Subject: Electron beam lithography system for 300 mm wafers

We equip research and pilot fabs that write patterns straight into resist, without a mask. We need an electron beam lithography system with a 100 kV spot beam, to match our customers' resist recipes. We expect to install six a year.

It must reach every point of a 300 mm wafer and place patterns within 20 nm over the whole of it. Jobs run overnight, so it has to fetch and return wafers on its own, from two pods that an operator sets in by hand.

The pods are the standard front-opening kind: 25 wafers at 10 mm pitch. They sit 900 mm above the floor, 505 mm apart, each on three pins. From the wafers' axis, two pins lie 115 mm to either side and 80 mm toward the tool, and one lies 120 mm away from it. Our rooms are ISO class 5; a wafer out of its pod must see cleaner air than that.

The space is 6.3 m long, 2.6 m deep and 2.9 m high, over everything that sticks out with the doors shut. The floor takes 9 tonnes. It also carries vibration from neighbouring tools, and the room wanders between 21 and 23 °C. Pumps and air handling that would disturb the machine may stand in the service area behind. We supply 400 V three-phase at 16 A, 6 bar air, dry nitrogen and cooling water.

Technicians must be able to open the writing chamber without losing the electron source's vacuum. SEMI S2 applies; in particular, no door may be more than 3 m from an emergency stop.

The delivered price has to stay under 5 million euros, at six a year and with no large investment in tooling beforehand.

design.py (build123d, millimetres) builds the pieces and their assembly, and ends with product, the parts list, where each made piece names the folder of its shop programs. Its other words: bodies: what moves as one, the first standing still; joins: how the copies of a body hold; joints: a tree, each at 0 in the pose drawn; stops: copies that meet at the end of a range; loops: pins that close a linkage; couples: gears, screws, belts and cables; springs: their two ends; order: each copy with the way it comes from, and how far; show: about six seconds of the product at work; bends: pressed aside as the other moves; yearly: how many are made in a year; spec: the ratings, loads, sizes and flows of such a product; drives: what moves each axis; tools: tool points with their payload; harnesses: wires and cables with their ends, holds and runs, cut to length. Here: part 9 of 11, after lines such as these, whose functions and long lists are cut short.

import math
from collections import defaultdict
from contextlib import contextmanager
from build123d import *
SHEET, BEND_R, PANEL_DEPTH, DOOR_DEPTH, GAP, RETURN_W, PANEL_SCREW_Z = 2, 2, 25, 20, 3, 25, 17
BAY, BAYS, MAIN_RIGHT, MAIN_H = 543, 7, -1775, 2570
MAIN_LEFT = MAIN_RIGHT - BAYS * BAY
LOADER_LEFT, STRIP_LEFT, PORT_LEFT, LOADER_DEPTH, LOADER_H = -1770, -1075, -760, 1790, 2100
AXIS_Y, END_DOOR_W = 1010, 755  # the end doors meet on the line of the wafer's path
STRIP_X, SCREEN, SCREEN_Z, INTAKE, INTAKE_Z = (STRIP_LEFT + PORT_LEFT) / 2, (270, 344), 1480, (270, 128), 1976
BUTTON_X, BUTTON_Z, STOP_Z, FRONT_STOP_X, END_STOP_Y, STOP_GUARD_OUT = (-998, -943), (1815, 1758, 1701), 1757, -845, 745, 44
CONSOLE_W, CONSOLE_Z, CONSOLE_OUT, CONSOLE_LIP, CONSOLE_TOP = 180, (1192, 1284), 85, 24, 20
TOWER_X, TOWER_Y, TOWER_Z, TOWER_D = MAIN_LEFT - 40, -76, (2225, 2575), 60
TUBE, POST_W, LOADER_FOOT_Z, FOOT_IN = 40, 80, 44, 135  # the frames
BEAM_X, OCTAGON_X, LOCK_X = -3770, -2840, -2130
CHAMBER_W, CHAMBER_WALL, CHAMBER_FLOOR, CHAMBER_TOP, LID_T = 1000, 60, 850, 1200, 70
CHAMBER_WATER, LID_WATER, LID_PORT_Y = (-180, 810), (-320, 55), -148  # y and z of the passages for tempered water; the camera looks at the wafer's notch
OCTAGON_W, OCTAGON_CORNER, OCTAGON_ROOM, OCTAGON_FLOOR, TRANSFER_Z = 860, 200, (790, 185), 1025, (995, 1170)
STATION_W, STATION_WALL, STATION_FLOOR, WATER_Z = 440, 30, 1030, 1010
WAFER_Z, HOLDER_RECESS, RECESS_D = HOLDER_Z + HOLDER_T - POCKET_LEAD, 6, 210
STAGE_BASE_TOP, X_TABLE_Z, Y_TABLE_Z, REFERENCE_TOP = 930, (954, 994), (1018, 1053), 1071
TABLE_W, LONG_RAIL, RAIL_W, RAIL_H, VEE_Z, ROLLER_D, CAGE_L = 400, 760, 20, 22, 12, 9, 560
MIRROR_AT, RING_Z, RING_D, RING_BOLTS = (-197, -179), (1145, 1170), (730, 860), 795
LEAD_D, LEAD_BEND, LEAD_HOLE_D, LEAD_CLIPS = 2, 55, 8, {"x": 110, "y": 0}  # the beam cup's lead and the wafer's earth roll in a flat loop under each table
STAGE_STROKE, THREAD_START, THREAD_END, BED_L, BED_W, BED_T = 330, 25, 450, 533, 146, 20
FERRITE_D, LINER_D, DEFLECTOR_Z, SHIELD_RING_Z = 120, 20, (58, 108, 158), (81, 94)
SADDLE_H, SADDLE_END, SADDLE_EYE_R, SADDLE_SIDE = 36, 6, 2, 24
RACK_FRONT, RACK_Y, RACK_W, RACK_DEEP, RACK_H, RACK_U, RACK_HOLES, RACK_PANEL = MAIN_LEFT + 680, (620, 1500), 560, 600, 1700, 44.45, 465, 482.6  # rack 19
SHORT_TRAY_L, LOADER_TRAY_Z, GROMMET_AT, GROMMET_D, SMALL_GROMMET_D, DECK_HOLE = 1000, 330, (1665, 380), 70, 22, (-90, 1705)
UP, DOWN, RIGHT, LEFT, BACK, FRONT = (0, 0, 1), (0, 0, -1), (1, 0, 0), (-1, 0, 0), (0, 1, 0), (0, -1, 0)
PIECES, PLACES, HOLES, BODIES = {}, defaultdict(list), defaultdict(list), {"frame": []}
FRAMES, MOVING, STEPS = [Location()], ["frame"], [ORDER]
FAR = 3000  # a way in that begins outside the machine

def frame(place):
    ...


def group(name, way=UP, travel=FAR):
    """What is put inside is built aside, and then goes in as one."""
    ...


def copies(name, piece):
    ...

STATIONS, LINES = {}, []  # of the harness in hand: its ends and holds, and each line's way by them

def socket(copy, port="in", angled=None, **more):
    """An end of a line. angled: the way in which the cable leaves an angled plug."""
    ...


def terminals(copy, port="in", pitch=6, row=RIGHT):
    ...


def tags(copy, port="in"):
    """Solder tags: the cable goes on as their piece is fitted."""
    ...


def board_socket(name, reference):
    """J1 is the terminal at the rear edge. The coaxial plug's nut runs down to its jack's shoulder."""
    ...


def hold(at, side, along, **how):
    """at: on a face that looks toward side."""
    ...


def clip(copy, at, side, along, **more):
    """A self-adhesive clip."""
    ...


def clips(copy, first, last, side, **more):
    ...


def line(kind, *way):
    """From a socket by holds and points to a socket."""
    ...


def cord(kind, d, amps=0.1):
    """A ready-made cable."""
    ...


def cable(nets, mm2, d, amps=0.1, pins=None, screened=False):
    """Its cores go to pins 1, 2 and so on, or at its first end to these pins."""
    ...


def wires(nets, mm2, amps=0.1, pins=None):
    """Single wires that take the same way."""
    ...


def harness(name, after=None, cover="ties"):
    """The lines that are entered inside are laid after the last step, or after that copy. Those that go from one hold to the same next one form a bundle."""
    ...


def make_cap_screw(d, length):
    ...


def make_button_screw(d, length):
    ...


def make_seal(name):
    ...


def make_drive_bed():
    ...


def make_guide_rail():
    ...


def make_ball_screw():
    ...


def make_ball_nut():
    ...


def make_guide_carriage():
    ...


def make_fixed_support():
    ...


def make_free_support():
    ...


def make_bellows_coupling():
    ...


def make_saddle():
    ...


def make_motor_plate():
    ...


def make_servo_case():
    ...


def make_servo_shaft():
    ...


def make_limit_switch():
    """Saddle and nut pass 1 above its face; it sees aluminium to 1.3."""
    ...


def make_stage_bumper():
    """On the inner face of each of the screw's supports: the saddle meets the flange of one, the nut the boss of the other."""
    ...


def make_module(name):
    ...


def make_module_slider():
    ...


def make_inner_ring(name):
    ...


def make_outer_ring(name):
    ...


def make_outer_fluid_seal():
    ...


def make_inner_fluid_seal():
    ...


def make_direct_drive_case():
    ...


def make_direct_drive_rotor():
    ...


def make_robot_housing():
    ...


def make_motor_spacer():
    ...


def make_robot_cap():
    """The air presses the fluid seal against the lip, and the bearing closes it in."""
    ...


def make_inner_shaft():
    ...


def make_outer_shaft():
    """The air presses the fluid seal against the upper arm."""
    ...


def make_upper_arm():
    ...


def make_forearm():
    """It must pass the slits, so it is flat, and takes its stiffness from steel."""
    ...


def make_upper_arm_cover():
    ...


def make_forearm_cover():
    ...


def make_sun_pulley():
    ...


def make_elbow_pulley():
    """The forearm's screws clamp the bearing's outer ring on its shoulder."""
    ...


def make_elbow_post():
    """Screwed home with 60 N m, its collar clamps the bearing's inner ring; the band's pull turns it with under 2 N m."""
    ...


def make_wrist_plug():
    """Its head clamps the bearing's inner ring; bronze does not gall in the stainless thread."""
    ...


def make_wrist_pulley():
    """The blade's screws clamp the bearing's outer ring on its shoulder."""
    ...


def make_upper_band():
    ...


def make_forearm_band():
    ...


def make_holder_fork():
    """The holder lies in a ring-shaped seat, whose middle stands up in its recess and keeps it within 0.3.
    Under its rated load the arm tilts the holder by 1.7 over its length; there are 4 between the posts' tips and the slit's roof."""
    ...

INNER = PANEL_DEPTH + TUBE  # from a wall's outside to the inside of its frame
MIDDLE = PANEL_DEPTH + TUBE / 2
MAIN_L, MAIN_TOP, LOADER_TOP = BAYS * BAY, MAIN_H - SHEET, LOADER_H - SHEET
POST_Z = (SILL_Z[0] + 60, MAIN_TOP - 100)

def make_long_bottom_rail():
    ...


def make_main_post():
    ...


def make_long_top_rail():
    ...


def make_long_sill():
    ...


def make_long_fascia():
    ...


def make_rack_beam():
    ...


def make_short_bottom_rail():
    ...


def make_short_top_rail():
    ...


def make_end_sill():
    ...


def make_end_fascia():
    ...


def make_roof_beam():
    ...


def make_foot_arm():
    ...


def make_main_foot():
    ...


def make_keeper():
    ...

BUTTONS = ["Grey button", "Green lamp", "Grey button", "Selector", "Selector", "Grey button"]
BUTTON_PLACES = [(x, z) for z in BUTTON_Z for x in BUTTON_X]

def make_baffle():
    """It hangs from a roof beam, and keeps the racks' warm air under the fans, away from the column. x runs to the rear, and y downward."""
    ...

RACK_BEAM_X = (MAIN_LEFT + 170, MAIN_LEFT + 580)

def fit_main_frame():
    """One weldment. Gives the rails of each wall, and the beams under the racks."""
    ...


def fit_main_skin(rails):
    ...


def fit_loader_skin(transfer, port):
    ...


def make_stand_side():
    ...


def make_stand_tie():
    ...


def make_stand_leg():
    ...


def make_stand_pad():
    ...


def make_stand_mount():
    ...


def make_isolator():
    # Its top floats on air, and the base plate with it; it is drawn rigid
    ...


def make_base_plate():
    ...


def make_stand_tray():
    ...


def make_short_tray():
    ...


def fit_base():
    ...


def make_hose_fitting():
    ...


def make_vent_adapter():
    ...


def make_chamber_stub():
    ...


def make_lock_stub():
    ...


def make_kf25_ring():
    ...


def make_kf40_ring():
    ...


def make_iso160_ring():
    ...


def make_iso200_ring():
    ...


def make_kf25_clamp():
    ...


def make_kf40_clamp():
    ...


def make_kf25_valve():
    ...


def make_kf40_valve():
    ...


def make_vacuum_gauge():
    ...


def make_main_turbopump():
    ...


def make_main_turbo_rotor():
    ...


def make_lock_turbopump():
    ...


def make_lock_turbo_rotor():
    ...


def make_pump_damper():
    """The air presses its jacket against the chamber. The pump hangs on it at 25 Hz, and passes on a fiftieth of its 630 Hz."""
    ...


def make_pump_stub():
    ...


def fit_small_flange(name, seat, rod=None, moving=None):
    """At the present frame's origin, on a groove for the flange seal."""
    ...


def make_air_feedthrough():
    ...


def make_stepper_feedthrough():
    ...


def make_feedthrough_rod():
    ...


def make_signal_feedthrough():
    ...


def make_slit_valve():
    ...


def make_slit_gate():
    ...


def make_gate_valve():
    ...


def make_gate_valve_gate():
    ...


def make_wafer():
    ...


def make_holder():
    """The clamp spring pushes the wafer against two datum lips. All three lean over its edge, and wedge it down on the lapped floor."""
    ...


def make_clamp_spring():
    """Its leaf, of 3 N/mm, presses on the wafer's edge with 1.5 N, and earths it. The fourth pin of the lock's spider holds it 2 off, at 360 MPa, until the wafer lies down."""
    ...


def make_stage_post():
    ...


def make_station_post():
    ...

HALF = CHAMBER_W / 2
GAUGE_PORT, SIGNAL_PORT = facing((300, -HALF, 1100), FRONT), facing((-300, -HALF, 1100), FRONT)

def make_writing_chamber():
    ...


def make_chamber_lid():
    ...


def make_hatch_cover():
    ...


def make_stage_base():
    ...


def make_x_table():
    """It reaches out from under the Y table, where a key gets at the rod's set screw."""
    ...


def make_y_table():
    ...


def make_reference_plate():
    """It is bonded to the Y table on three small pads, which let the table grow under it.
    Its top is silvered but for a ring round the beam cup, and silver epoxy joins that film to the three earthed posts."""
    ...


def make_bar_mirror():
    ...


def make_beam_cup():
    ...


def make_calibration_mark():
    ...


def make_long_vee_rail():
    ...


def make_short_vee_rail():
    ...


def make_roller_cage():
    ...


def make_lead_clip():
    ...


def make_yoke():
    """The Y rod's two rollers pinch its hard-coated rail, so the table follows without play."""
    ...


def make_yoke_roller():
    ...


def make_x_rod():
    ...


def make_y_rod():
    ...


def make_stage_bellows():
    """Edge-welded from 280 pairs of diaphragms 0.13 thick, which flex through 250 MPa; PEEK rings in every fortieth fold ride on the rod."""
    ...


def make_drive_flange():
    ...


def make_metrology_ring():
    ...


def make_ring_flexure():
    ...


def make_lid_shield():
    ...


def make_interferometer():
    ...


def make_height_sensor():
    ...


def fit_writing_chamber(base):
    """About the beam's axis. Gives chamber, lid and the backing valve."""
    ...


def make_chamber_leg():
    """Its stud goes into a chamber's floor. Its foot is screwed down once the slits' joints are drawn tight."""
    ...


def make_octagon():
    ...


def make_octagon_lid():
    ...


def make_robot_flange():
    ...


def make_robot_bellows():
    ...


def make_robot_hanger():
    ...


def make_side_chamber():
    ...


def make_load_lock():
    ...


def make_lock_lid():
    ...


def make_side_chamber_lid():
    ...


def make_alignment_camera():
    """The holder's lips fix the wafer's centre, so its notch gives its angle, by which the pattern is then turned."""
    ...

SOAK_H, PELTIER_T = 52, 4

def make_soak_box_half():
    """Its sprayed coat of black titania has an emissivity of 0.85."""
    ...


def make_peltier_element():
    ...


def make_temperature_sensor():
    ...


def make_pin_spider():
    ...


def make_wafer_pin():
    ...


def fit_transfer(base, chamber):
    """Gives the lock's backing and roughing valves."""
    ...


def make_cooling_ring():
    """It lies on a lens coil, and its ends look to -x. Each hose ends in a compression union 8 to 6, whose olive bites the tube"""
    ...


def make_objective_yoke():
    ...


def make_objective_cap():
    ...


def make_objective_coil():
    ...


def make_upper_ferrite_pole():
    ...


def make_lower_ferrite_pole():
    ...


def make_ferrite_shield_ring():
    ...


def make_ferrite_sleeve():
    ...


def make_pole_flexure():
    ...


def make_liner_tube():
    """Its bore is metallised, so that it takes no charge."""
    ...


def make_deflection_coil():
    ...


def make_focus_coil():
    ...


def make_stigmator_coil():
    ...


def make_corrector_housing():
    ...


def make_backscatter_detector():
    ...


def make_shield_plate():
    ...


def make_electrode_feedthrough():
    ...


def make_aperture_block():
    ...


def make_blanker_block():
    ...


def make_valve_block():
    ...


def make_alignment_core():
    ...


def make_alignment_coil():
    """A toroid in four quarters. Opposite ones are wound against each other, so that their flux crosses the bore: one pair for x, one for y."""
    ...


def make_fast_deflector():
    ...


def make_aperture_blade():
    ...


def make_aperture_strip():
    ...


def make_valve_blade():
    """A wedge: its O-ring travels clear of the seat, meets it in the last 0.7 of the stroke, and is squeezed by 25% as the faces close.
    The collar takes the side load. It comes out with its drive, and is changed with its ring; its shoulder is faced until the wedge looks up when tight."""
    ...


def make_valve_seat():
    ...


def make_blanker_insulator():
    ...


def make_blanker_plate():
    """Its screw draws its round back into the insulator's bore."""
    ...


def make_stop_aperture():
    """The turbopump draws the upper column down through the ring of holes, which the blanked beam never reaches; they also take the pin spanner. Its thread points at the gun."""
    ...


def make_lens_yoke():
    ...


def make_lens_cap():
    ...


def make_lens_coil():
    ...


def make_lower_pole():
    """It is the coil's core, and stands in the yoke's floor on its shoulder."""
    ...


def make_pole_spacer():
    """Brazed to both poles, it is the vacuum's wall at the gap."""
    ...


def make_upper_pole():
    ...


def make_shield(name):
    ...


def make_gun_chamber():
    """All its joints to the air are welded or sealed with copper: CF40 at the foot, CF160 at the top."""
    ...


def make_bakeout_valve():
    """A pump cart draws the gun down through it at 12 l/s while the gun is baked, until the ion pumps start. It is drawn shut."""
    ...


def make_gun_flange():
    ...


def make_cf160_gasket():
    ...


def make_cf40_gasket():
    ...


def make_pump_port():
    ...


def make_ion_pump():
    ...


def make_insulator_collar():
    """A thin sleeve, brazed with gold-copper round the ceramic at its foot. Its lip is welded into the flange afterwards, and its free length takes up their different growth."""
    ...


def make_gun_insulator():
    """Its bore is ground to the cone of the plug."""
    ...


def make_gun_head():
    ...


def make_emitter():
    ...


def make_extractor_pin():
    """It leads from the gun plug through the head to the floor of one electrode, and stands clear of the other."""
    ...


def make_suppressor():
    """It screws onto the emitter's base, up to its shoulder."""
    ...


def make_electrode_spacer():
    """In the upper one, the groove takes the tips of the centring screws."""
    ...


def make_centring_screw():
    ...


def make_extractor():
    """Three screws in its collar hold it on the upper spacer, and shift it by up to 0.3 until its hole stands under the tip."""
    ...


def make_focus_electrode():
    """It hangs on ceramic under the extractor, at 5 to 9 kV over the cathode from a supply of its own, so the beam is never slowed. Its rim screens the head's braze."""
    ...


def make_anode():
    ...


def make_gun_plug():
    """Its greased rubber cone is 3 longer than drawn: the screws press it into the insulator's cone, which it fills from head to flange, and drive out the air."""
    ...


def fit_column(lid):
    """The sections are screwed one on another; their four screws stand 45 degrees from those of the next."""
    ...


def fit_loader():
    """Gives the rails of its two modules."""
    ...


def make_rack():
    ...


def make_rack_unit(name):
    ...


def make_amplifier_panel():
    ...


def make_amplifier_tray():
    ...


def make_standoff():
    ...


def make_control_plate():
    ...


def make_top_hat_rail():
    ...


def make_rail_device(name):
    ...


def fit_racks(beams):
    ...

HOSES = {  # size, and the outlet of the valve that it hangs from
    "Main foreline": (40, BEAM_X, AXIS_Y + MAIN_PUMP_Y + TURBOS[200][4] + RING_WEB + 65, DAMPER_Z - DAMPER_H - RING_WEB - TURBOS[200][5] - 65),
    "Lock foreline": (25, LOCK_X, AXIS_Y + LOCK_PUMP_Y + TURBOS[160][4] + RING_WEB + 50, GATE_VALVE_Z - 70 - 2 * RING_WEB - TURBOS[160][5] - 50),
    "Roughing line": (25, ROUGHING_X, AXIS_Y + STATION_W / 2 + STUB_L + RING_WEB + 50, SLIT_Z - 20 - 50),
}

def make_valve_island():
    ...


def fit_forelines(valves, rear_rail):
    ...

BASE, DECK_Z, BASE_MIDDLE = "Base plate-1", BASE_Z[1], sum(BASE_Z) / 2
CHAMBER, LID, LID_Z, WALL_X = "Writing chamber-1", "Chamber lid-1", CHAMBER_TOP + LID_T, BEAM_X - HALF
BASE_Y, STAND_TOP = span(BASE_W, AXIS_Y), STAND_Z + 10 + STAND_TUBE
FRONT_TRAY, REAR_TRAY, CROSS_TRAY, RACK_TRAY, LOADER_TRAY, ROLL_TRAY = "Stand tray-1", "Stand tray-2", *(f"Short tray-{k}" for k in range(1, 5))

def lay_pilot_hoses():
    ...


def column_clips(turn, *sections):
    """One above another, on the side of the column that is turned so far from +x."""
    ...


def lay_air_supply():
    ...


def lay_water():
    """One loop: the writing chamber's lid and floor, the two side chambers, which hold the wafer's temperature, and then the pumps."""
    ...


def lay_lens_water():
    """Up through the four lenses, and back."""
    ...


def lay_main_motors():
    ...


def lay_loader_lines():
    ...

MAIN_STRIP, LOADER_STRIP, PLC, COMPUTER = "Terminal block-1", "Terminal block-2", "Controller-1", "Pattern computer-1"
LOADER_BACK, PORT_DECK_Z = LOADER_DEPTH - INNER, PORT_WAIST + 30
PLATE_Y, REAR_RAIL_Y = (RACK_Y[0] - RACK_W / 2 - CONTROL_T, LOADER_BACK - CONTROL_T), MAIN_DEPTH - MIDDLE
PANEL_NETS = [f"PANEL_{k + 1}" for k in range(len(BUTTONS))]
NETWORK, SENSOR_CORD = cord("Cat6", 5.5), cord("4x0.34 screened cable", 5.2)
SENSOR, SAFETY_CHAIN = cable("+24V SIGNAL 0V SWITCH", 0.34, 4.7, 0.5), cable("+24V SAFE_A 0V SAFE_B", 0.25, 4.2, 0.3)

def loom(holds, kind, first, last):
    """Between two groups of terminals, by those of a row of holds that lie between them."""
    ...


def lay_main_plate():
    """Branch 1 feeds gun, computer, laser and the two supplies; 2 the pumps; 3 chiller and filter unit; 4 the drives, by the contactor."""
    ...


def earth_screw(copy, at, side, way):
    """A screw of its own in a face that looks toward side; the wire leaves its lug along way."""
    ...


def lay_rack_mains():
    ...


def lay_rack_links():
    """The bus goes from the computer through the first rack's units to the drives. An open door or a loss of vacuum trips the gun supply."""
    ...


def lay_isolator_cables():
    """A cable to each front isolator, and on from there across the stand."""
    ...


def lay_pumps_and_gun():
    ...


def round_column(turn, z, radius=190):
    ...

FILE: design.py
def lay_column_cables():
    with harness("Column"):
        trunk = *clips(CHAMBER, (WALL_X, 1300, 1000), (WALL_X, 1300, 1180), LEFT), (WALL_X + 20, 1298, LID_Z + 45), clip(LID, (-4100, 1270, LID_Z), UP, (0.8, -0.6, 0)), round_column(135, 1310, 250)
        rise = round_column(135, 1400, 175), *column_clips(135, "aperture", "third", "second", "first")
        coils = (("C1", "Lens coil-3", 5, 165, 1965), ("C2", "Lens coil-2", 4, 165, 1755), ("C3", "Lens coil-1", 3, 190, 1640), ("OBJECTIVE", "Objective coil-1", 0, 212, 1318))
        for k, (net, coil, high, turn, z) in enumerate(coils):
            way = [*trunk, *rise[:high], round_column(turn, z)] if high else [*trunk[:-1], round_column(170, z, 270), round_column(turn, z, 240)]
            lead = STATIONS[tags(coil)]
            slot = Vector(lead["at"]) + Vector(lead["out"]) * 45
            line(cable(f"{net}_COIL +24V", 0.5, 4, 2, (2 * k + 1, 2 * k + 9)), board_socket("Lens board", "J3"), *way, slot, tags(coil))
        for k, (level, coil, high, z) in enumerate((("upper", "Alignment coil-2", 5, 2014), ("lower", "Alignment coil-1", 2, 1540))):
            nets, pins = " ".join(f"{level.upper()}_{end}" for end in ("X_A", "X_B", "Y_A", "Y_B")), [2 * k + pin for pin in (1, 6, 2, 7)]
            line(cable(nets, 0.14, 4, 0.4, pins), board_socket("Lens board", "J4"), *trunk, *rise[:high], round_column(95, z, 140), round_column(50, z, 145), round_column(12, z, 170), round_column(0, z, 135), tags(coil, level))
        side = *trunk[:-1], round_column(110, 1370, 260)
        inside = (
            ("X_A X_B Y_A Y_B", (1, 9, 2, 10), "Deflection coil-3", "in", [round_column(90, 1413, 125), round_column(90, 1412, 75), round_column(90, 1378, 40), round_column(90, 1350, 24)]),
            ("FOCUS_A FOCUS_B", (3, 11), "Focus coil-1", "in", [round_column(88, 1417, 125)]),
            ("STIG_1_A STIG_1_B", (4, 12), "Stigmator coil-1", "lower", [round_column(92, 1417, 125), round_column(93, 1416, 75)]),
            ("STIG_2_A STIG_2_B", (5, 13), "Stigmator coil-2", "upper", [round_column(90, 1421, 125)]),
        )
        for nets, pins, coil, port, way in inside:
            line(cable(nets, 0.14, 3, 0.4, pins), board_socket("Deflection board", "J3"), *side, *way, tags(coil, port))
        electrodes = cable(" ".join(f"E{k}" for k in range(8)), 0.14, 5.5, 0.01, screened=True)
        line(electrodes, board_socket("Deflection board", "J4"), *trunk[:-1], round_column(105, 1420, 290), socket("Electrode feedthrough-1"))
        line(cord("coax", 3), board_socket("Deflection board", "J5"), *trunk, *rise[:4], round_column(165, 1835, 215), socket("Electrode feedthrough-2"))
    for k in (1, 2):
        with harness(f"Deflection link {k}"):
            bow = round_column(-90, WAFER_Z + (DEFLECTOR_Z[k - 1] + SADDLE_H + DEFLECTOR_Z[k]) / 2, 39)
            line(cable(f"X_{k} X_B Y_{k} Y_B", 0.14, 3, 0.4), socket(f"Deflection coil-{k + 1}", "below"), bow, socket(f"Deflection coil-{k}", "above"))


def lay_vacuum_lines():
    """About the beam's axis. Dabs of vacuum epoxy hold them under the lid, and their ends are drawn out through the feedthrough's port."""
    port, shield_z = "Signal feedthrough-1", CHAMBER_TOP - 1

    def dab(copy, radius, turn, z, along=RIGHT):
        with frame(Rot(0, 0, turn)):
            return clip(copy, (radius, 0, z), DOWN, along, after=copy)

    with harness("Fibres in the vacuum", "Gun plug-1"):
        fibre, start = cord("fibre", 1.5, 0), (socket(port, "inner fibres"), dab("Metrology ring-1", RING_BOLTS / 2, 229, RING_Z[0]))
        line(fibre, *start, (-260, -190, 1142), dab("Metrology ring-1", 380, 198, RING_Z[0], BACK), socket("Interferometer-1", "right"))
        line(fibre, *start, (-170, -270, 1142), dab("Metrology ring-1", 380, 256, RING_Z[0], BACK), socket("Interferometer-2", "left"))
        for k, turns in enumerate(((205, 180, 155), (250, 272, 295)), 1):
            line(fibre, *start, *[dab("Lid shield-1", radius, turn, shield_z, BACK) for radius, turn in zip((260, 300, 330), turns)], socket(f"Height sensor-{k}"))
    with harness("Detector", "Gun plug-1"):
        segments = cable("SEGMENT_1 SEGMENT_2 SEGMENT_3 SEGMENT_4 BIAS", 0.08, 3, 0.001) | {"kind": "5x0.08 PTFE cable"}
        way = dab("Metrology ring-1", RING_BOLTS / 2, 232, RING_Z[0]), dab("Lid shield-1", 240, 220, shield_z, (0.7, 0.7, 0)), dab("Lid shield-1", 175, 195, shield_z, (0.7, 0.7, 0))
        line(segments, socket(port, "pins", pitch=1.2), *way, (-115, -10, 1150), socket("Backscatter detector-1"))


def rolling_loop(first, last, way):
    """A U between two lead clips that stand side by side at the middle of the travel."""
    start, end = ((FRAMES[-1].inverse() * PLACES["Lead clip"][k - 1] * Pos(0, 0, VEE_Z)).position for k in (first, last))
    reach = Vector(way) * (STAGE_STROKE / 4 + 30)
    turn = start + reach, (start + end) / 2 + reach + Vector(way) * LEAD_BEND, end + reach
    return hold(start, (0, 0, 0), way, by=f"Lead clip-{first}"), *turn, hold(end, (0, 0, 0), way, by=f"Lead clip-{last}")


def lay_beam_cup_lead():
    """About the beam's axis: down through both tables, along the stage base and up the chamber's wall.
    The beam's current returns from the wafer by clamp spring, holder and post, and along the earth wire to the chamber."""
    r, wall = LEAD_BEND, CHAMBER_WALL - HALF
    with harness("Beam cup and wafer earth", "Stage post-1", "twisted"):
        top = clips("Reference plate-1", (-r, -90, REFERENCE_TOP), (-r, 0, REFERENCE_TOP), UP)
        upper = (-r, r - 15, REFERENCE_TOP + 10), (-r, r, REFERENCE_TOP - 6), (-r, r, Y_TABLE_Z[0] + 6), (-r, r - 15, Y_TABLE_Z[0] - 10), *rolling_loop(4, 3, FRONT)
        lower = (r, r - 15, X_TABLE_Z[1] + 10), (r, r, X_TABLE_Z[1] - 6), (r, r, X_TABLE_Z[0] + 6), (r + 15, r, X_TABLE_Z[0] - 10), *rolling_loop(2, 1, RIGHT)
        floor = clips("Stage base-1", (-100, -r, STAGE_BASE_TOP), (-340, -r, STAGE_BASE_TOP), UP, after="Stage base-1")
        rise = *clips(CHAMBER, (wall, -170, 950), (wall, -340, 1050), RIGHT), (-400, -400, 1085), (-330, -405, 1100), (SIGNAL_PORT.position.X - 8, wall, 1100)
        way, earth = (*top, *upper, *lower, *floor, *rise), cable("PE", 0.14, 1) | {"kind": "1x0.14 PTFE flex cable"}
        line(cord("PTFE coax", 1.3, 0), socket("Beam cup-1"), *way, socket("Signal feedthrough-1", "signal"))
        line(earth, socket("Stage post-1", "earth"), (-120, -90, REFERENCE_TOP + 3), (-85, -125, REFERENCE_TOP + 3), *way, socket("Signal feedthrough-1", "flange tag"))
    with harness("Mark earth", "Stage post-1"):
        line(earth, socket("Calibration mark-1"), socket("Stage post-1", "link"))


def lay_soak_leads(lid):
    """About the side chamber's middle: over the box, down behind it and under it."""
    rear, low, high = STATION_W / 2 - STATION_WALL - 4, STATION_FLOOR + PELTIER_T / 2, TRANSFER_Z[1] - 20
    with harness("Peltier leads", lid):
        way = [(x, LID_PORT_Y, z) for x, z in ((40, high), (rear - 25, high), (rear, high - 25), (rear, low + 14), (rear - 14, low), (rear - 40, low))]
        way += [(100, -100, low), (85, -10, low)]
        leads = cable("PELTIER_A PELTIER_B", 0.25, 2.4, 2.5) | {"kind": "2x0.25 PTFE cable"}
        line(leads, socket("Signal feedthrough-2", "pins", pitch=1.2), *way, socket("Peltier element-1"))
    with harness("Thermometer leads", lid):
        leads = cable("PT100_A PT100_B", 0.08, 1.8, 0.001) | {"kind": "2x0.08 PTFE cable"}
        line(leads, socket("Signal feedthrough-2", "signal", pitch=1.2), (0, LID_PORT_Y + 8, high + 10), (-25, LID_PORT_Y + 10, high - 4), (-25, LID_PORT_Y + 35, high - 8), socket("Temperature sensor-1"))


def lay_instruments():
    with harness("Instruments"):
        edge = clip(BASE, (WALL_X - 80, 1400, DECK_Z - 12), LEFT, UP)
        wall = edge, *clips(CHAMBER, (WALL_X, 1400, 950), (WALL_X, 1400, 1080), LEFT), *clips(LID, (WALL_X, 1150, LID_Z - 35), (WALL_X, 600, LID_Z - 35), LEFT)
        line(cord("screened data cable, twisted pairs", 6), socket(COMPUTER, "detectors"), *wall, (-4190, 370, 1140), socket("Signal feedthrough-1"))
        line(cord("fibre", 3, 0), socket("Laser unit-1", "fibres"), *wall, (-4190, 380, 1160), socket("Signal feedthrough-1", "fibres"))
        front = (WALL_X, 490, LID_Z - 30), *clips(LID, (-4150, AXIS_Y - HALF, LID_Z - 35), (-3320, AXIS_Y - HALF, LID_Z - 35), FRONT)
        line(NETWORK, socket(COMPUTER, "camera"), *wall, *front, socket("Alignment camera-1", angled=LEFT))
        x_bed, y_bed = (PLACES["Limit switch"][k].position.Z for k in (0, 2))
        near = clip(CHAMBER, (WALL_X, 1200, 830), LEFT, FRONT), clip("Drive bed-1", (-4420, 1065, x_bed), DOWN, LEFT)
        rear = (WALL_X - 20, 1520, 840), *clips(CHAMBER, (-4180, AXIS_Y + HALF, 850), (-3950, AXIS_Y + HALF, 850), BACK), clip("Drive bed-2", (-3800, 1720, y_bed), DOWN, BACK)
        for k, (port, way, turns) in enumerate((("x limits", near, (BACK, RIGHT)), ("y limits", rear, (LEFT, FRONT)))):
            for far, angled in enumerate(turns):
                kind = cable(f"+24V LIMIT_{2 * k + far + 1} 0V", 0.25, 4, pins=range(3 * far + 1, 3 * far + 4))
                line(kind, socket(COMPUTER, port, keyed="label"), edge, *way[: len(way) - 1 + far], socket(f"Limit switch-{2 * k + far + 1}", angled=angled))


def lay_main_guards():
    """The six doors' switches are in series."""
    with harness("Doors and fans"):
        post = clip("Control plate-1", (-4985, PLATE_Y[0], 1580), FRONT, UP), *clips("Main post-2", (-5033, INNER, 1950), (-5033, INNER, 2380), BACK)
        switches, z = [place.position.X for place in PLACES["Door switch"][:6]], MAIN_TOP - 90
        line(SAFETY_CHAIN, terminals("Safety relay-1", "doors", 5), *post, socket("Door switch-1"))
        for k, (start, end) in enumerate(zip(switches, switches[1:]), 1):
            way = clips("Long top rail-1", (start + 130, INNER, z), (end - 130, INNER, z), BACK)
            line(SAFETY_CHAIN, socket(f"Door switch-{k}"), *way, socket(f"Door switch-{k + 1}"))
        strip = clip("Control plate-1", (-4975, PLATE_Y[0], 1335), FRONT, UP), (-4980, 315, 1440)
        roof = (-5050, 110, 2490), *clips("Fan roof-1", (-5090, 250, MAIN_TOP), (-5090, 1400, MAIN_TOP), DOWN)
        for k, way in enumerate((roof[:3], roof), 1):
            line(cable("+24V 0V", 0.5, 4.8, 0.6), terminals(MAIN_STRIP, f"upper {5 + k}"), *strip, *post, *way, socket(f"Exhaust fan-{k}"))
    with harness("Tower and far stop"):
        plate = clip("Control plate-1", (-4945, PLATE_Y[0], 1320), FRONT, UP), (-4945, 315, 1430), *clips("Control plate-1", (-5040, PLATE_Y[0], 1590), (-5420, PLATE_Y[0], 1590), FRONT)
        corner, level = clips("Main post-1", (-5500, INNER, 1850), (-5500, INNER, 2080), BACK), TOWER_Z[0] - 55
        through = (-5535, 78, level - 8), (MAIN_LEFT + 14, 60, level), (MAIN_LEFT - 5, 50, level), (TOWER_X + 10, 46, level), (TOWER_X, 10, level), (TOWER_X, TOWER_Y + 35, level), (TOWER_X, TOWER_Y + 9, level + 11)
        line(cable("0V RED AMBER GREEN BLUE", 0.14, 4), terminals(MAIN_STRIP, "upper 8", 5), *plate, *corner, *through, socket("Signal tower-1"))
        wall = (-5520, 335, 1650), *clips("Tower panel-1", (MAIN_LEFT + SHEET, 520, STOP_Z), (MAIN_LEFT + SHEET, 770, STOP_Z), RIGHT), (-5520, 905, STOP_Z), (-5480, 965, STOP_Z)
        line(cable("STOP_A STOP_B FAR_A FAR_B", 0.34, 4.7), terminals(MAIN_STRIP, "upper 5"), *plate, *wall, terminals("Stop switch-1", pitch=4, row=BACK))


def lay_loader_plate():
    with harness("Loader plate"):
        row = [clip("Control plate-2", (x, PLATE_Y[1], 460), FRONT, RIGHT) for x in (*range(-540, -300, 50), -218)]
        for k in (0, 1):
            loom(row, wires("L3_DRIVES N_4 PE", 1.5, 4), terminals(LOADER_STRIP, f"foot {3 + k}"), terminals(f"Servo drive-{3 + k}"))
            loom(row, wires("LOADER_ENABLE 0V", 0.75), terminals(LOADER_STRIP, f"foot {5 + k}"), terminals(f"Servo drive-{3 + k}", "enable"))
        loom(row, wires("+24V 0V LOADER_ENABLE", 0.75, 5), terminals(LOADER_STRIP, "lower 0"), terminals(PLC))
        loom(row, wires("RED AMBER GREEN BLUE", 0.5), terminals(LOADER_STRIP, "lower 1"), terminals(PLC, "panel"))
        loom(row, wires(" ".join(PANEL_NETS), 0.5), terminals(LOADER_STRIP, "lower 3", 4), terminals(PLC, "buttons"))  # five inputs, and the lamp's output
        loom(row, wires("+24V 0V ENABLE LOADER_ENABLE", 0.75, 1), terminals(LOADER_STRIP, "foot 2"), terminals("Safety relay-2", pitch=5))
        loom(row, wires("+24V 0V", 0.75, 3), terminals(LOADER_STRIP, "foot 7"), terminals("Peltier controller-1"))
    with harness("Loader's earth"):
        way = clip("Control plate-2", (-260, PLATE_Y[1], 700), FRONT, UP)
        line(wires("PE", 4), terminals(LOADER_STRIP, "top 8"), way, earth_screw("Port waist rail-2", (-200, LOADER_BACK, 778), FRONT, LEFT))
    with harness("Bus to Servo drive-3"):
        line(NETWORK, socket(PLC, "bus out"), (-640, 1540, 500), (-650, 1530, 300), (-635, 1590, 160), socket("Servo drive-3", "bus in"))
    with harness("Bus to Servo drive-4"):
        line(NETWORK, socket("Servo drive-3", "bus out"), (-552, 1662, 155), socket("Servo drive-4", "bus in"))
    with harness("Bus to Peltier controller-1"):
        line(NETWORK, socket("Servo drive-4", "bus out"), (-430, 1665, 150), clip("Control plate-2", (-280, PLATE_Y[1], 200), FRONT, RIGHT), (-185, 1670, 300), socket("Peltier controller-1", "bus in"))


def lay_loader_link():
    """Through both grommets: power and network from the racks, and what the controller works on the base plate."""
    y, z = GROMMET_AT
    with harness("Loader link"):
        side = clips(LOADER_TRAY, (-1620, LOADER_DEPTH - INNER - SHEET, z - 8), (-920, LOADER_DEPTH - INNER - SHEET, z - 8), FRONT)
        trunk = clip(REAR_TRAY, (-2080, 1650, 220), BACK, RIGHT), (MAIN_RIGHT - 40, y, z + 8), (MAIN_RIGHT + 20, y, z + 10), *side, (PORT_LEFT, y - 10, z + 8), clip("Control plate-2", (-670, PLATE_Y[1], 520), FRONT, UP)
        over = clips("Control plate-2", (-640, PLATE_Y[1], 730), (-470, PLATE_Y[1], 730), FRONT)
        beam = (-4900, 322, 780), *clips("Rack-1", (RACK_FRONT, 358, 580), (RACK_FRONT, 358, 330), RIGHT), (-4895, 410, 200), *clips("Rack beam-2", (RACK_BEAM_X[1] + 30, 520, 198), (RACK_BEAM_X[1] + 30, 1480, 198), RIGHT)
        floor = (-4890, 1640, 205), *clips(REAR_TRAY, (-4750, 1650, 220), (-2320, 1650, 220), BACK)
        down = clip("Control plate-1", (-5010, PLATE_Y[0], 980), FRONT, DOWN)
        for k, kind in enumerate((cable("L3_BRANCH N_3 L3_DRIVES N_4 PE", 1.5, 8.7, 5), cable("+24V 0V", 2.5, 8, 10), cable("STOP_A STOP_B RED AMBER GREEN BLUE ENABLE", 0.34, 6.2))):
            line(kind, terminals(MAIN_STRIP, f"foot {6 + k}", 4), down, *beam, *floor, *trunk, *over, terminals(LOADER_STRIP, f"top {2 + k}", 4))
        rear = clip("Rack beam-1", (RACK_BEAM_X[0], 1860, POST_Z[0]), UP, RIGHT), clip("Rack beam-2", (RACK_BEAM_X[1], 1830, POST_Z[0]), UP, RIGHT)
        line(NETWORK, socket(COMPUTER, "loader"), (-5530, 1730, 410), (-5510, 1830, 300), *rear, *floor[1:], *trunk, (-665, 1600, 600), socket(PLC, "bus in"))
        edge = clip(BASE, (-2390, BASE_Y[1], BASE_MIDDLE), BACK, DOWN), (-2300, 1665, 330)
        line(SENSOR, terminals(PLC, "island", 5), over[0], *[*edge, *trunk][::-1], (-2320, 1570, 800), socket("Valve island-1", "bus"))
        line(SENSOR, terminals(PLC, "gauge", 5), over[0], *[*edge, *trunk][::-1], socket("Vacuum gauge-2"))
        box = clip("Side chamber-2", (OCTAGON_X + STATION_W / 2, 1740, 1150), RIGHT, UP), (-2650, 1720, 1280)
        line(cable("PELTIER_A PELTIER_B PT100_A PT100_B", 0.34, 5.2, 2.5), terminals("Peltier controller-1", "soak", 5), clip("Control plate-2", (-320, PLATE_Y[1], 730), FRONT, LEFT, after="Control plate-2"), *over[::-1], *[*edge, *trunk][::-1], *box, socket("Signal feedthrough-2"))


def lay_transfer_controls():
    (y, z), post_x = GROMMET_AT, PORT_LEFT - TUBE
    with harness("Transfer module's controls"):
        post = clips("Transfer joint post-2", (post_x + 18, LOADER_BACK, 600), (post_x + 18, LOADER_BACK, 1350), FRONT)
        under = clip("Port deck-1", (-660, 1640, PORT_DECK_Z), DOWN, LEFT)
        trunk = under, (-715, 1640, 600), (PORT_LEFT, y - 12, z - 5), (post_x - 30, y + 10, z + 70), *post
        rail = (post_x - 15, 1700, 1455), *clips("Load port rail-2", (post_x, 1600, 1500), (post_x, 200, 1500), LEFT)
        strip = clip("Port deck-1", (-440, 1660, PORT_DECK_Z), DOWN, LEFT)
        up, down = (clips("Transfer joint post-1", (post_x, MIDDLE, first), (post_x, MIDDLE, last), LEFT) for first, last in ((1600, 1640), (1380, 1150)))
        line(cord("screened data cable with supply pair", 6, 1), terminals(PLC, "screen"), *trunk, *rail, socket("Screen-1"))
        for k, (name, (x, height)) in enumerate(zip(BUTTONS, BUTTON_PLACES)):
            copy = f"{name}-{BUTTONS[: k + 1].count(name)}"
            button = socket(copy, pitch=6, row=list(RIGHT), after=copy)
            line(cable(f"+24V {PANEL_NETS[k]}", 0.25, 3.8), terminals(LOADER_STRIP, f"upper {2 + k}"), strip, *trunk, *rail, *up, (x + 90, 50, height - 10), (x + 25, 85, height), button)
        line(cable("STOP_A STOP_B FRONT_A FRONT_B", 0.34, 4.7), terminals(LOADER_STRIP, "upper 8"), strip, *trunk, *rail, *up, (-808, 52, 1720), (-820, 100, 1755), terminals("Stop switch-2", pitch=4))
        head = (-1060, 85, 1640), *clips("Transfer head rail-1", (-1160, INNER, 1664), (-1450, INNER, 1664), BACK)
        line(SAFETY_CHAIN, terminals("Safety relay-2", "doors", 5), *trunk, *rail, *head, socket("Door switch-7", angled=RIGHT))
        shelf = *down, clip("Strip post-1", (-1075, INNER, 1060), BACK, LEFT)
        line(SENSOR, terminals(PLC, "edge", 5), *trunk, *rail, *shelf, socket("Edge sensor-1"))
        line(SENSOR, terminals(PLC, "ejector", 5), *trunk, *rail, *shelf, socket("Ejector-1", "valve", RIGHT))
        roof = (post_x - 15, LOADER_BACK - 10, 1440), *clips("Transfer joint post-2", (post_x, LOADER_BACK + 20, 1550), (post_x, LOADER_BACK + 20, 1760), LEFT)
        line(cable("L3_BRANCH N_3 PE", 1.5, 7.1, 1), terminals(LOADER_STRIP, "top 5"), strip, *trunk, *roof, socket("Filter unit-1"))
    with harness("Console"):
        level = sum(CONSOLE_Z) / 2
        line(cord("USB cable", 3, 0.3), socket("Screen-1", "console"), (STRIP_X, 60, level + 50), (STRIP_X, 0, level), (STRIP_X, -30, level + 1), socket("Console display-1"))


def lay_port_controls():
    with harness("Pod sensors"):
        under = clips("Port deck-1", (-600, 1560, PORT_DECK_Z), (-600, 750, PORT_DECK_Z), DOWN)
        for k, way in enumerate((under, under[:2]), 1):
            x, side, _ = PLACES["Pod sensor"][k - 1].position
            line(SENSOR, terminals(PLC, f"pod {k}", 5), *way, (x + 20, side + 45, PORT_DECK_Z - 60), socket(f"Pod sensor-{k}"))
    with harness("End doors and stop"):
        post = clips("Loader post-4", (-INNER, LOADER_BACK + 12, 900), (-INNER, LOADER_BACK + 12, 1580), LEFT)
        trunk = clip("Control plate-2", (-190, PLATE_Y[1], 700), FRONT, RIGHT), (*DECK_HOLE, PORT_DECK_Z), *post
        head = clips("End head rail-1", (-INNER, 1600, 1688), (-INNER, 960, 1688), LEFT)
        over = clips("Port deck-1", (-440, 1612, PORT_DECK_Z), (-290, 1612, PORT_DECK_Z), DOWN)
        line(SAFETY_CHAIN, terminals("Safety relay-2", "end doors", 5), *over, *trunk, *head[:2], socket("Door switch-9", angled=BACK))
        line(SAFETY_CHAIN, socket("Door switch-9", angled=BACK), *head[1:], socket("Door switch-8", angled=BACK))
        line(cable("FRONT_A FRONT_B +24V +24V", 0.34, 4.7), terminals(LOADER_STRIP, "top 7"), *trunk, *head, (-120, 800, 1750), terminals("Stop switch-3", pitch=4, row=BACK))


# ---------------------------------------------------------------- The machine, in its order of assembly


def fit_machine():
    with frame(Pos(0, AXIS_Y, 0)):
        base = fit_base()
        with frame(Pos(BEAM_X, 0, 0)):
            chamber, lid, main_valve = fit_writing_chamber(base)
            with frame(Pos(0, 0, WAFER_Z)):
                fit_column(lid)
            with frame(SIGNAL_PORT):
                fit_small_flange("Signal feedthrough", chamber)
            lay_vacuum_lines()
            lay_beam_cup_lead()
        valves = dict(zip(HOSES, (main_valve, *fit_transfer(base, chamber))))
    lay_pilot_hoses()
    with group("main frame", [(0, 0, 600), (0, 45, 0), (0, 0, FAR)]):  # it is lowered past the Y motor
        rails, rack_beams = fit_main_frame()
    fit_racks(rack_beams)
    fit_forelines(valves, rails["Rear"][0])
    lay_air_supply()
    lay_water()
    lay_lens_water()
    lay_main_motors()
    lay_main_plate()
    lay_rack_mains()
    lay_rack_links()
    lay_isolator_cables()
    lay_pumps_and_gun()
    lay_column_cables()
    lay_instruments()
    fit_main_skin(rails)
    lay_main_guards()
    transfer, port = fit_loader()
    lay_loader_lines()
    lay_loader_plate()
    lay_loader_link()
    fit_loader_skin(transfer, port)
    lay_port_controls()


fit_machine()


if __name__ == "__main__":
    assembly = Compound(children=[
        *copies("Stand leg", make_stand_leg()),  # Stand leg
        *copies("Stand side", make_stand_side()),  # Stand side
        *copies("Stand tie", make_stand_tie()),  # Stand tie
        *copies("Stand tray", make_stand_tray()),  # Stand tray
        *copies("Short tray", make_short_tray()),  # Short tray
        *copies("Stand pad", make_stand_pad()),  # Stand pad
        *copies("Stand mount", make_stand_mount()),  # Stand mount
        *copies("Isolator", make_isolator()),  # Isolator
        *copies("Base plate", make_base_plate()),  # Base plate
        *copies("Cap screw M12x45", make_cap_screw(12, 45)),  # Cap screw M12x45
        *copies("Writing chamber", make_writing_chamber()),  # Writing chamber
        *copies("Chamber stub", make_chamber_stub()),  # Chamber stub
        *copies("Pump damper", make_pump_damper()),  # Pump damper
        *copies("Cap screw M16x130", make_cap_screw(16, 130)),  # Cap screw M16x130
        *copies("ISO200 ring", make_iso200_ring()),  # ISO200 ring
        *copies("Main turbopump", make_main_turbopump()),  # Main turbopump
        *copies("Main turbo rotor", make_main_turbo_rotor()),  # Main turbo rotor
        *copies("KF40 ring", make_kf40_ring()),  # KF40 ring
        *copies("KF40 clamp", make_kf40_clamp()),  # KF40 clamp
        *copies("KF40 valve", make_kf40_valve()),  # KF40 valve
        *copies("Stage base", make_stage_base()),  # Stage base
        *copies("Cap screw M10x80", make_cap_screw(10, 80)),  # Cap screw M10x80
        *copies("Long vee rail", make_long_vee_rail()),  # Long vee rail
        *copies("Cap screw M6x25", make_cap_screw(6, 25)),  # Cap screw M6x25
        *copies("Roller cage", make_roller_cage()),  # Roller cage
        *copies("Short vee rail", make_short_vee_rail()),  # Short vee rail
        *copies("Lead clip", make_lead_clip()),  # Lead clip
        *copies("X table", make_x_table()),  # X table
        *copies("Cap screw M6x35", make_cap_screw(6, 35)),  # Cap screw M6x35
        *copies("Y table", make_y_table()),  # Y table
        *copies("Yoke", make_yoke()),  # Yoke
        *copies("Reference plate", make_reference_plate()),  # Reference plate
        *copies("Bar mirror", make_bar_mirror()),  # Bar mirror
        *copies("Beam cup", make_beam_cup()),  # Beam cup
        *copies("Calibration mark", make_calibration_mark()),  # Calibration mark
        *copies("Stage post", make_stage_post()),  # Stage post
        *copies("Holder", make_holder()),  # Holder
        *copies("Clamp spring", make_clamp_spring()),  # Clamp spring
        *copies("Button screw M3x6", make_button_screw(3, 6)),  # Button screw M3x6
        *copies("Wafer", make_wafer()),  # Wafer
        *copies("Flange seal", make_seal("Flange seal")),  # Flange seal
        *copies("Drive flange", make_drive_flange()),  # Drive flange
        *copies("Stage bellows", make_stage_bellows()),  # Stage bellows
        *copies("X rod", make_x_rod()),  # X rod
        *copies("Drive bed", make_drive_bed()),  # Drive bed
        *copies("Guide rail", make_guide_rail()),  # Guide rail
        *copies("Guide carriage", make_guide_carriage()),  # Guide carriage
        *copies("Ball screw", make_ball_screw()),  # Ball screw
        *copies("Ball nut", make_ball_nut()),  # Ball nut
        *copies("Saddle", make_saddle()),  # Saddle
        *copies("Cap screw M5x20", make_cap_screw(5, 20)),  # Cap screw M5x20
        *copies("Fixed support", make_fixed_support()),  # Fixed support
        *copies("Free support", make_free_support()),  # Free support
        *copies("Bellows coupling", make_bellows_coupling()),  # Bellows coupling
        *copies("Cap screw M4x16", make_cap_screw(4, 16)),  # Cap screw M4x16
        *copies("Limit switch", make_limit_switch()),  # Limit switch
        *copies("Stage bumper", make_stage_bumper()),  # Stage bumper
        *copies("Motor plate", make_motor_plate()),  # Motor plate
        *copies("Servo case", make_servo_case()),  # Servo case
        *copies("Servo shaft", make_servo_shaft()),  # Servo shaft
        *copies("Cap screw M5x16", make_cap_screw(5, 16)),  # Cap screw M5x16
        *copies("Cap screw M8x35", make_cap_screw(8, 35)),  # Cap screw M8x35
        *copies("Cap screw M10x35", make_cap_screw(10, 35)),  # Cap screw M10x35
        *copies("Y rod", make_y_rod()),  # Y rod
        *copies("Yoke roller", make_yoke_roller()),  # Yoke roller
        *copies("Hatch seal", make_seal("Hatch seal")),  # Hatch seal
        *copies("Hatch cover", make_hatch_cover()),  # Hatch cover
        *copies("KF25 ring", make_kf25_ring()),  # KF25 ring
        *copies("KF25 clamp", make_kf25_clamp()),  # KF25 clamp
        *copies("Vacuum gauge", make_vacuum_gauge()),  # Vacuum gauge
        *copies("Chamber lid seal", make_seal("Chamber lid seal")),  # Chamber lid seal
        *copies("Chamber lid", make_chamber_lid()),  # Chamber lid
        *copies("Lid shield", make_lid_shield()),  # Lid shield
        *copies("Ring flexure", make_ring_flexure()),  # Ring flexure
        *copies("Metrology ring", make_metrology_ring()),  # Metrology ring
        *copies("Interferometer", make_interferometer()),  # Interferometer
        *copies("Button screw M5x35", make_button_screw(5, 35)),  # Button screw M5x35
        *copies("Cap screw M6x70", make_cap_screw(6, 70)),  # Cap screw M6x70
        *copies("Height sensor", make_height_sensor()),  # Height sensor
        *copies("Column foot seal", make_seal("Column foot seal")),  # Column foot seal
        *copies("Objective yoke", make_objective_yoke()),  # Objective yoke
        *copies("Liner tube", make_liner_tube()),  # Liner tube
        *copies("Ferrite sleeve", make_ferrite_sleeve()),  # Ferrite sleeve
        *copies("Ferrite shield ring", make_ferrite_shield_ring()),  # Ferrite shield ring
        *copies("Upper ferrite pole", make_upper_ferrite_pole()),  # Upper ferrite pole
        *copies("Lower ferrite pole", make_lower_ferrite_pole()),  # Lower ferrite pole
        *copies("Pole flexure", make_pole_flexure()),  # Pole flexure
        *copies("Deflection coil", make_deflection_coil()),  # Deflection coil
        *copies("Objective cap", make_objective_cap()),  # Objective cap
        *copies("Cooling ring", make_cooling_ring()),  # Cooling ring
        *copies("Objective coil", make_objective_coil()),  # Objective coil
        *copies("Focus coil", make_focus_coil()),  # Focus coil
        *copies("Stigmator coil", make_stigmator_coil()),  # Stigmator coil
        *copies("Corrector housing", make_corrector_housing()),  # Corrector housing
        *copies("Backscatter detector", make_backscatter_detector()),  # Backscatter detector
        *copies("Shield plate", make_shield_plate()),  # Shield plate
        *copies("Cap screw M8x45", make_cap_screw(8, 45)),  # Cap screw M8x45
        *copies("Column seal", make_seal("Column seal")),  # Column seal
        *copies("Aperture block", make_aperture_block()),  # Aperture block
        *copies("Aperture shield", make_shield("Aperture shield")),  # Aperture shield
        *copies("Electrode feedthrough", make_electrode_feedthrough()),  # Electrode feedthrough
        *copies("Fast deflector", make_fast_deflector()),  # Fast deflector
        *copies("Alignment core", make_alignment_core()),  # Alignment core
        *copies("Alignment coil", make_alignment_coil()),  # Alignment coil
        *copies("Stepper feedthrough", make_stepper_feedthrough()),  # Stepper feedthrough
        *copies("Stepper feedthrough rod", make_feedthrough_rod()),  # Stepper feedthrough rod
        *copies("Aperture blade", make_aperture_blade()),  # Aperture blade
        *copies("Aperture strip", make_aperture_strip()),  # Aperture strip
        *copies("Cap screw M6x20", make_cap_screw(6, 20)),  # Cap screw M6x20
        *copies("Lower pole", make_lower_pole()),  # Lower pole
        *copies("Pole spacer", make_pole_spacer()),  # Pole spacer
        *copies("Upper pole", make_upper_pole()),  # Upper pole
        *copies("Lens yoke", make_lens_yoke()),  # Lens yoke
        *copies("Lens shield", make_shield("Lens shield")),  # Lens shield
        *copies("Lens coil", make_lens_coil()),  # Lens coil
        *copies("Lens cap", make_lens_cap()),  # Lens cap
        *copies("Cap screw M10x120", make_cap_screw(10, 120)),  # Cap screw M10x120
        *copies("Blanker block", make_blanker_block()),  # Blanker block
        *copies("Blanker shield", make_shield("Blanker shield")),  # Blanker shield
        *copies("Pump port", make_pump_port()),  # Pump port
        *copies("Stop aperture", make_stop_aperture()),  # Stop aperture
        *copies("Blanker insulator", make_blanker_insulator()),  # Blanker insulator
        *copies("Blanker plate", make_blanker_plate()),  # Blanker plate
        *copies("CF40 gasket", make_cf40_gasket()),  # CF40 gasket
        *copies("Ion pump", make_ion_pump()),  # Ion pump
        *copies("Valve block", make_valve_block()),  # Valve block
        *copies("Valve shield", make_shield("Valve shield")),  # Valve shield
        *copies("Valve seat", make_valve_seat()),  # Valve seat
        *copies("Small seal", make_seal("Small seal")),  # Small seal
        *copies("Air feedthrough", make_air_feedthrough()),  # Air feedthrough
        *copies("Air feedthrough rod", make_feedthrough_rod()),  # Air feedthrough rod
        *copies("Valve blade", make_valve_blade()),  # Valve blade
        *copies("Gun chamber", make_gun_chamber()),  # Gun chamber
        *copies("Gun shield", make_shield("Gun shield")),  # Gun shield
        *copies("Bakeout valve", make_bakeout_valve()),  # Bakeout valve
        *copies("Anode", make_anode()),  # Anode
        *copies("CF160 gasket", make_cf160_gasket()),  # CF160 gasket
        *copies("Gun insulator", make_gun_insulator()),  # Gun insulator
        *copies("Insulator collar", make_insulator_collar()),  # Insulator collar
        *copies("Gun head", make_gun_head()),  # Gun head
        *copies("Electrode spacer", make_electrode_spacer()),  # Electrode spacer
        *copies("Gun flange", make_gun_flange()),  # Gun flange
        *copies("Emitter", make_emitter()),  # Emitter
        *copies("Extractor pin", make_extractor_pin()),  # Extractor pin
        *copies("Suppressor", make_suppressor()),  # Suppressor
        *copies("Extractor", make_extractor()),  # Extractor

        *copies("Centring screw", make_centring_screw()),  # Centring screw
        *copies("Focus electrode", make_focus_electrode()),  # Focus electrode
        *copies("Gun plug", make_gun_plug()),  # Gun plug
        *copies("Signal feedthrough", make_signal_feedthrough()),  # Signal feedthrough
        *copies("Chamber leg", make_chamber_leg()),  # Chamber leg
        *copies("Octagon", make_octagon()),  # Octagon
        *copies("Slit seal", make_seal("Slit seal")),  # Slit seal
        *copies("Robot flange", make_robot_flange()),  # Robot flange
        *copies("Robot bellows", make_robot_bellows()),  # Robot bellows
        *copies("Robot hanger", make_robot_hanger()),  # Robot hanger
        *copies("Short lift module", make_module("Short lift module")),  # Short lift module
        *copies("Module slider", make_module_slider()),  # Module slider
        *copies("Robot housing", make_robot_housing()),  # Robot housing
        *copies("Direct drive case", make_direct_drive_case()),  # Direct drive case
        *copies("Direct drive rotor", make_direct_drive_rotor()),  # Direct drive rotor
        *copies("Inner shaft", make_inner_shaft()),  # Inner shaft
        *copies("Motor spacer", make_motor_spacer()),  # Motor spacer
        *copies("Cap screw M5x120", make_cap_screw(5, 120)),  # Cap screw M5x120
        *copies("Outer shaft", make_outer_shaft()),  # Outer shaft
        *copies("Sun bearing outer", make_outer_ring("Sun bearing")),  # Sun bearing outer
        *copies("Sun bearing inner", make_inner_ring("Sun bearing")),  # Sun bearing inner
        *copies("Inner fluid seal", make_inner_fluid_seal()),  # Inner fluid seal
        *copies("Robot cap", make_robot_cap()),  # Robot cap
        *copies("Shoulder bearing outer", make_outer_ring("Shoulder bearing")),  # Shoulder bearing outer
        *copies("Shoulder bearing inner", make_inner_ring("Shoulder bearing")),  # Shoulder bearing inner
        *copies("Outer fluid seal", make_outer_fluid_seal()),  # Outer fluid seal
        *copies("Large flange seal", make_seal("Large flange seal")),  # Large flange seal
        *copies("Cap screw M8x50", make_cap_screw(8, 50)),  # Cap screw M8x50
        *copies("Side chamber", make_side_chamber()),  # Side chamber
        *copies("Station post", make_station_post()),  # Station post
        *copies("Hose fitting", make_hose_fitting()),  # Hose fitting
        *copies("Station lid seal", make_seal("Station lid seal")),  # Station lid seal
        *copies("Side chamber lid", make_side_chamber_lid()),  # Side chamber lid
        *copies("Alignment camera", make_alignment_camera()),  # Alignment camera
        *copies("Peltier element", make_peltier_element()),  # Peltier element
        *copies("Temperature sensor", make_temperature_sensor()),  # Temperature sensor
        *copies("Soak box half", make_soak_box_half()),  # Soak box half
        *copies("Load lock", make_load_lock()),  # Load lock
        *copies("Lock stub", make_lock_stub()),  # Lock stub
        *copies("Pump stub", make_pump_stub()),  # Pump stub
        *copies("Slit valve", make_slit_valve()),  # Slit valve
        *copies("Slit gate", make_slit_gate()),  # Slit gate
        *copies("Gate valve", make_gate_valve()),  # Gate valve
        *copies("Gate valve gate", make_gate_valve_gate()),  # Gate valve gate
        *copies("ISO160 ring", make_iso160_ring()),  # ISO160 ring
        *copies("Lock turbopump", make_lock_turbopump()),  # Lock turbopump
        *copies("Lock turbo rotor", make_lock_turbo_rotor()),  # Lock turbo rotor
        *copies("KF25 valve", make_kf25_valve()),  # KF25 valve
        *copies("Pin spider", make_pin_spider()),  # Pin spider
        *copies("Wafer pin", make_wafer_pin()),  # Wafer pin
        *copies("Cap screw M6x16", make_cap_screw(6, 16)),  # Cap screw M6x16
        *copies("Lock lid", make_lock_lid()),  # Lock lid
        *copies("Vent adapter", make_vent_adapter()),  # Vent adapter
        *copies("Upper arm", make_upper_arm()),  # Upper arm
        *copies("Sun pulley", make_sun_pulley()),  # Sun pulley
        *copies("Elbow pulley", make_elbow_pulley()),  # Elbow pulley
        *copies("Link bearing outer", make_outer_ring("Link bearing")),  # Link bearing outer
        *copies("Link bearing inner", make_inner_ring("Link bearing")),  # Link bearing inner
        *copies("Elbow post", make_elbow_post()),  # Elbow post
        *copies("Upper band", make_upper_band()),  # Upper band
        *copies("Upper arm cover", make_upper_arm_cover()),  # Upper arm cover
        *copies("Forearm", make_forearm()),  # Forearm
        *copies("Wrist pulley", make_wrist_pulley()),  # Wrist pulley
        *copies("Wrist plug", make_wrist_plug()),  # Wrist plug
        *copies("Forearm band", make_forearm_band()),  # Forearm band
        *copies("Forearm cover", make_forearm_cover()),  # Forearm cover
        *copies("Holder fork", make_holder_fork()),  # Holder fork
        *copies("Octagon lid seal", make_seal("Octagon lid seal")),  # Octagon lid seal
        *copies("Octagon lid", make_octagon_lid()),  # Octagon lid
        *copies("Valve island", make_valve_island()),  # Valve island
        *copies("Long bottom rail", make_long_bottom_rail()),  # Long bottom rail
        *copies("Main post", make_main_post()),  # Main post
        *copies("Long top rail", make_long_top_rail()),  # Long top rail
        *copies("Long sill", make_long_sill()),  # Long sill
        *copies("Long fascia", make_long_fascia()),  # Long fascia
        *copies("Foot arm", make_foot_arm()),  # Foot arm
        *copies("Main foot", make_main_foot()),  # Main foot
        *copies("Keeper", make_keeper()),  # Keeper
        *copies("Rack beam", make_rack_beam()),  # Rack beam
        *copies("Short bottom rail", make_short_bottom_rail()),  # Short bottom rail
        *copies("Short top rail", make_short_top_rail()),  # Short top rail
        *copies("End sill", make_end_sill()),  # End sill
        *copies("End fascia", make_end_fascia()),  # End fascia
        *copies("Roof beam", make_roof_beam()),  # Roof beam
        *copies("Baffle", make_baffle()),  # Baffle
        *copies("Rack", make_rack()),  # Rack
        *copies("Gun supply", make_rack_unit("Gun supply")),  # Gun supply
        *copies("Chiller", make_rack_unit("Chiller")),  # Chiller
        *copies("Pump controller", make_rack_unit("Pump controller")),  # Pump controller
        *copies("Control plate", make_control_plate()),  # Control plate
        *copies("Button screw M5x10", make_button_screw(5, 10)),  # Button screw M5x10
        *copies("Top hat rail", make_top_hat_rail()),  # Top hat rail
        *copies("Servo drive", make_rail_device("Servo drive")),  # Servo drive
        *copies("Stepper drive", make_rail_device("Stepper drive")),  # Stepper drive
        *copies("Terminal block", make_rail_device("Terminal block")),  # Terminal block
        *copies("Main breaker", make_rail_device("Main breaker")),  # Main breaker
        *copies("Contactor", make_rail_device("Contactor")),  # Contactor
        *copies("Branch breakers", make_rail_device("Branch breakers")),  # Branch breakers
        *copies("Control supply", make_rail_device("Control supply")),  # Control supply
        *copies("Safety relay", make_rail_device("Safety relay")),  # Safety relay
        *copies("Pattern computer", make_rack_unit("Pattern computer")),  # Pattern computer
        *copies("Laser unit", make_rack_unit("Laser unit")),  # Laser unit
        *copies("Amplifier panel", make_amplifier_panel()),  # Amplifier panel
        *copies("Amplifier tray", make_amplifier_tray()),  # Amplifier tray
        *copies("Standoff", make_standoff()),  # Standoff
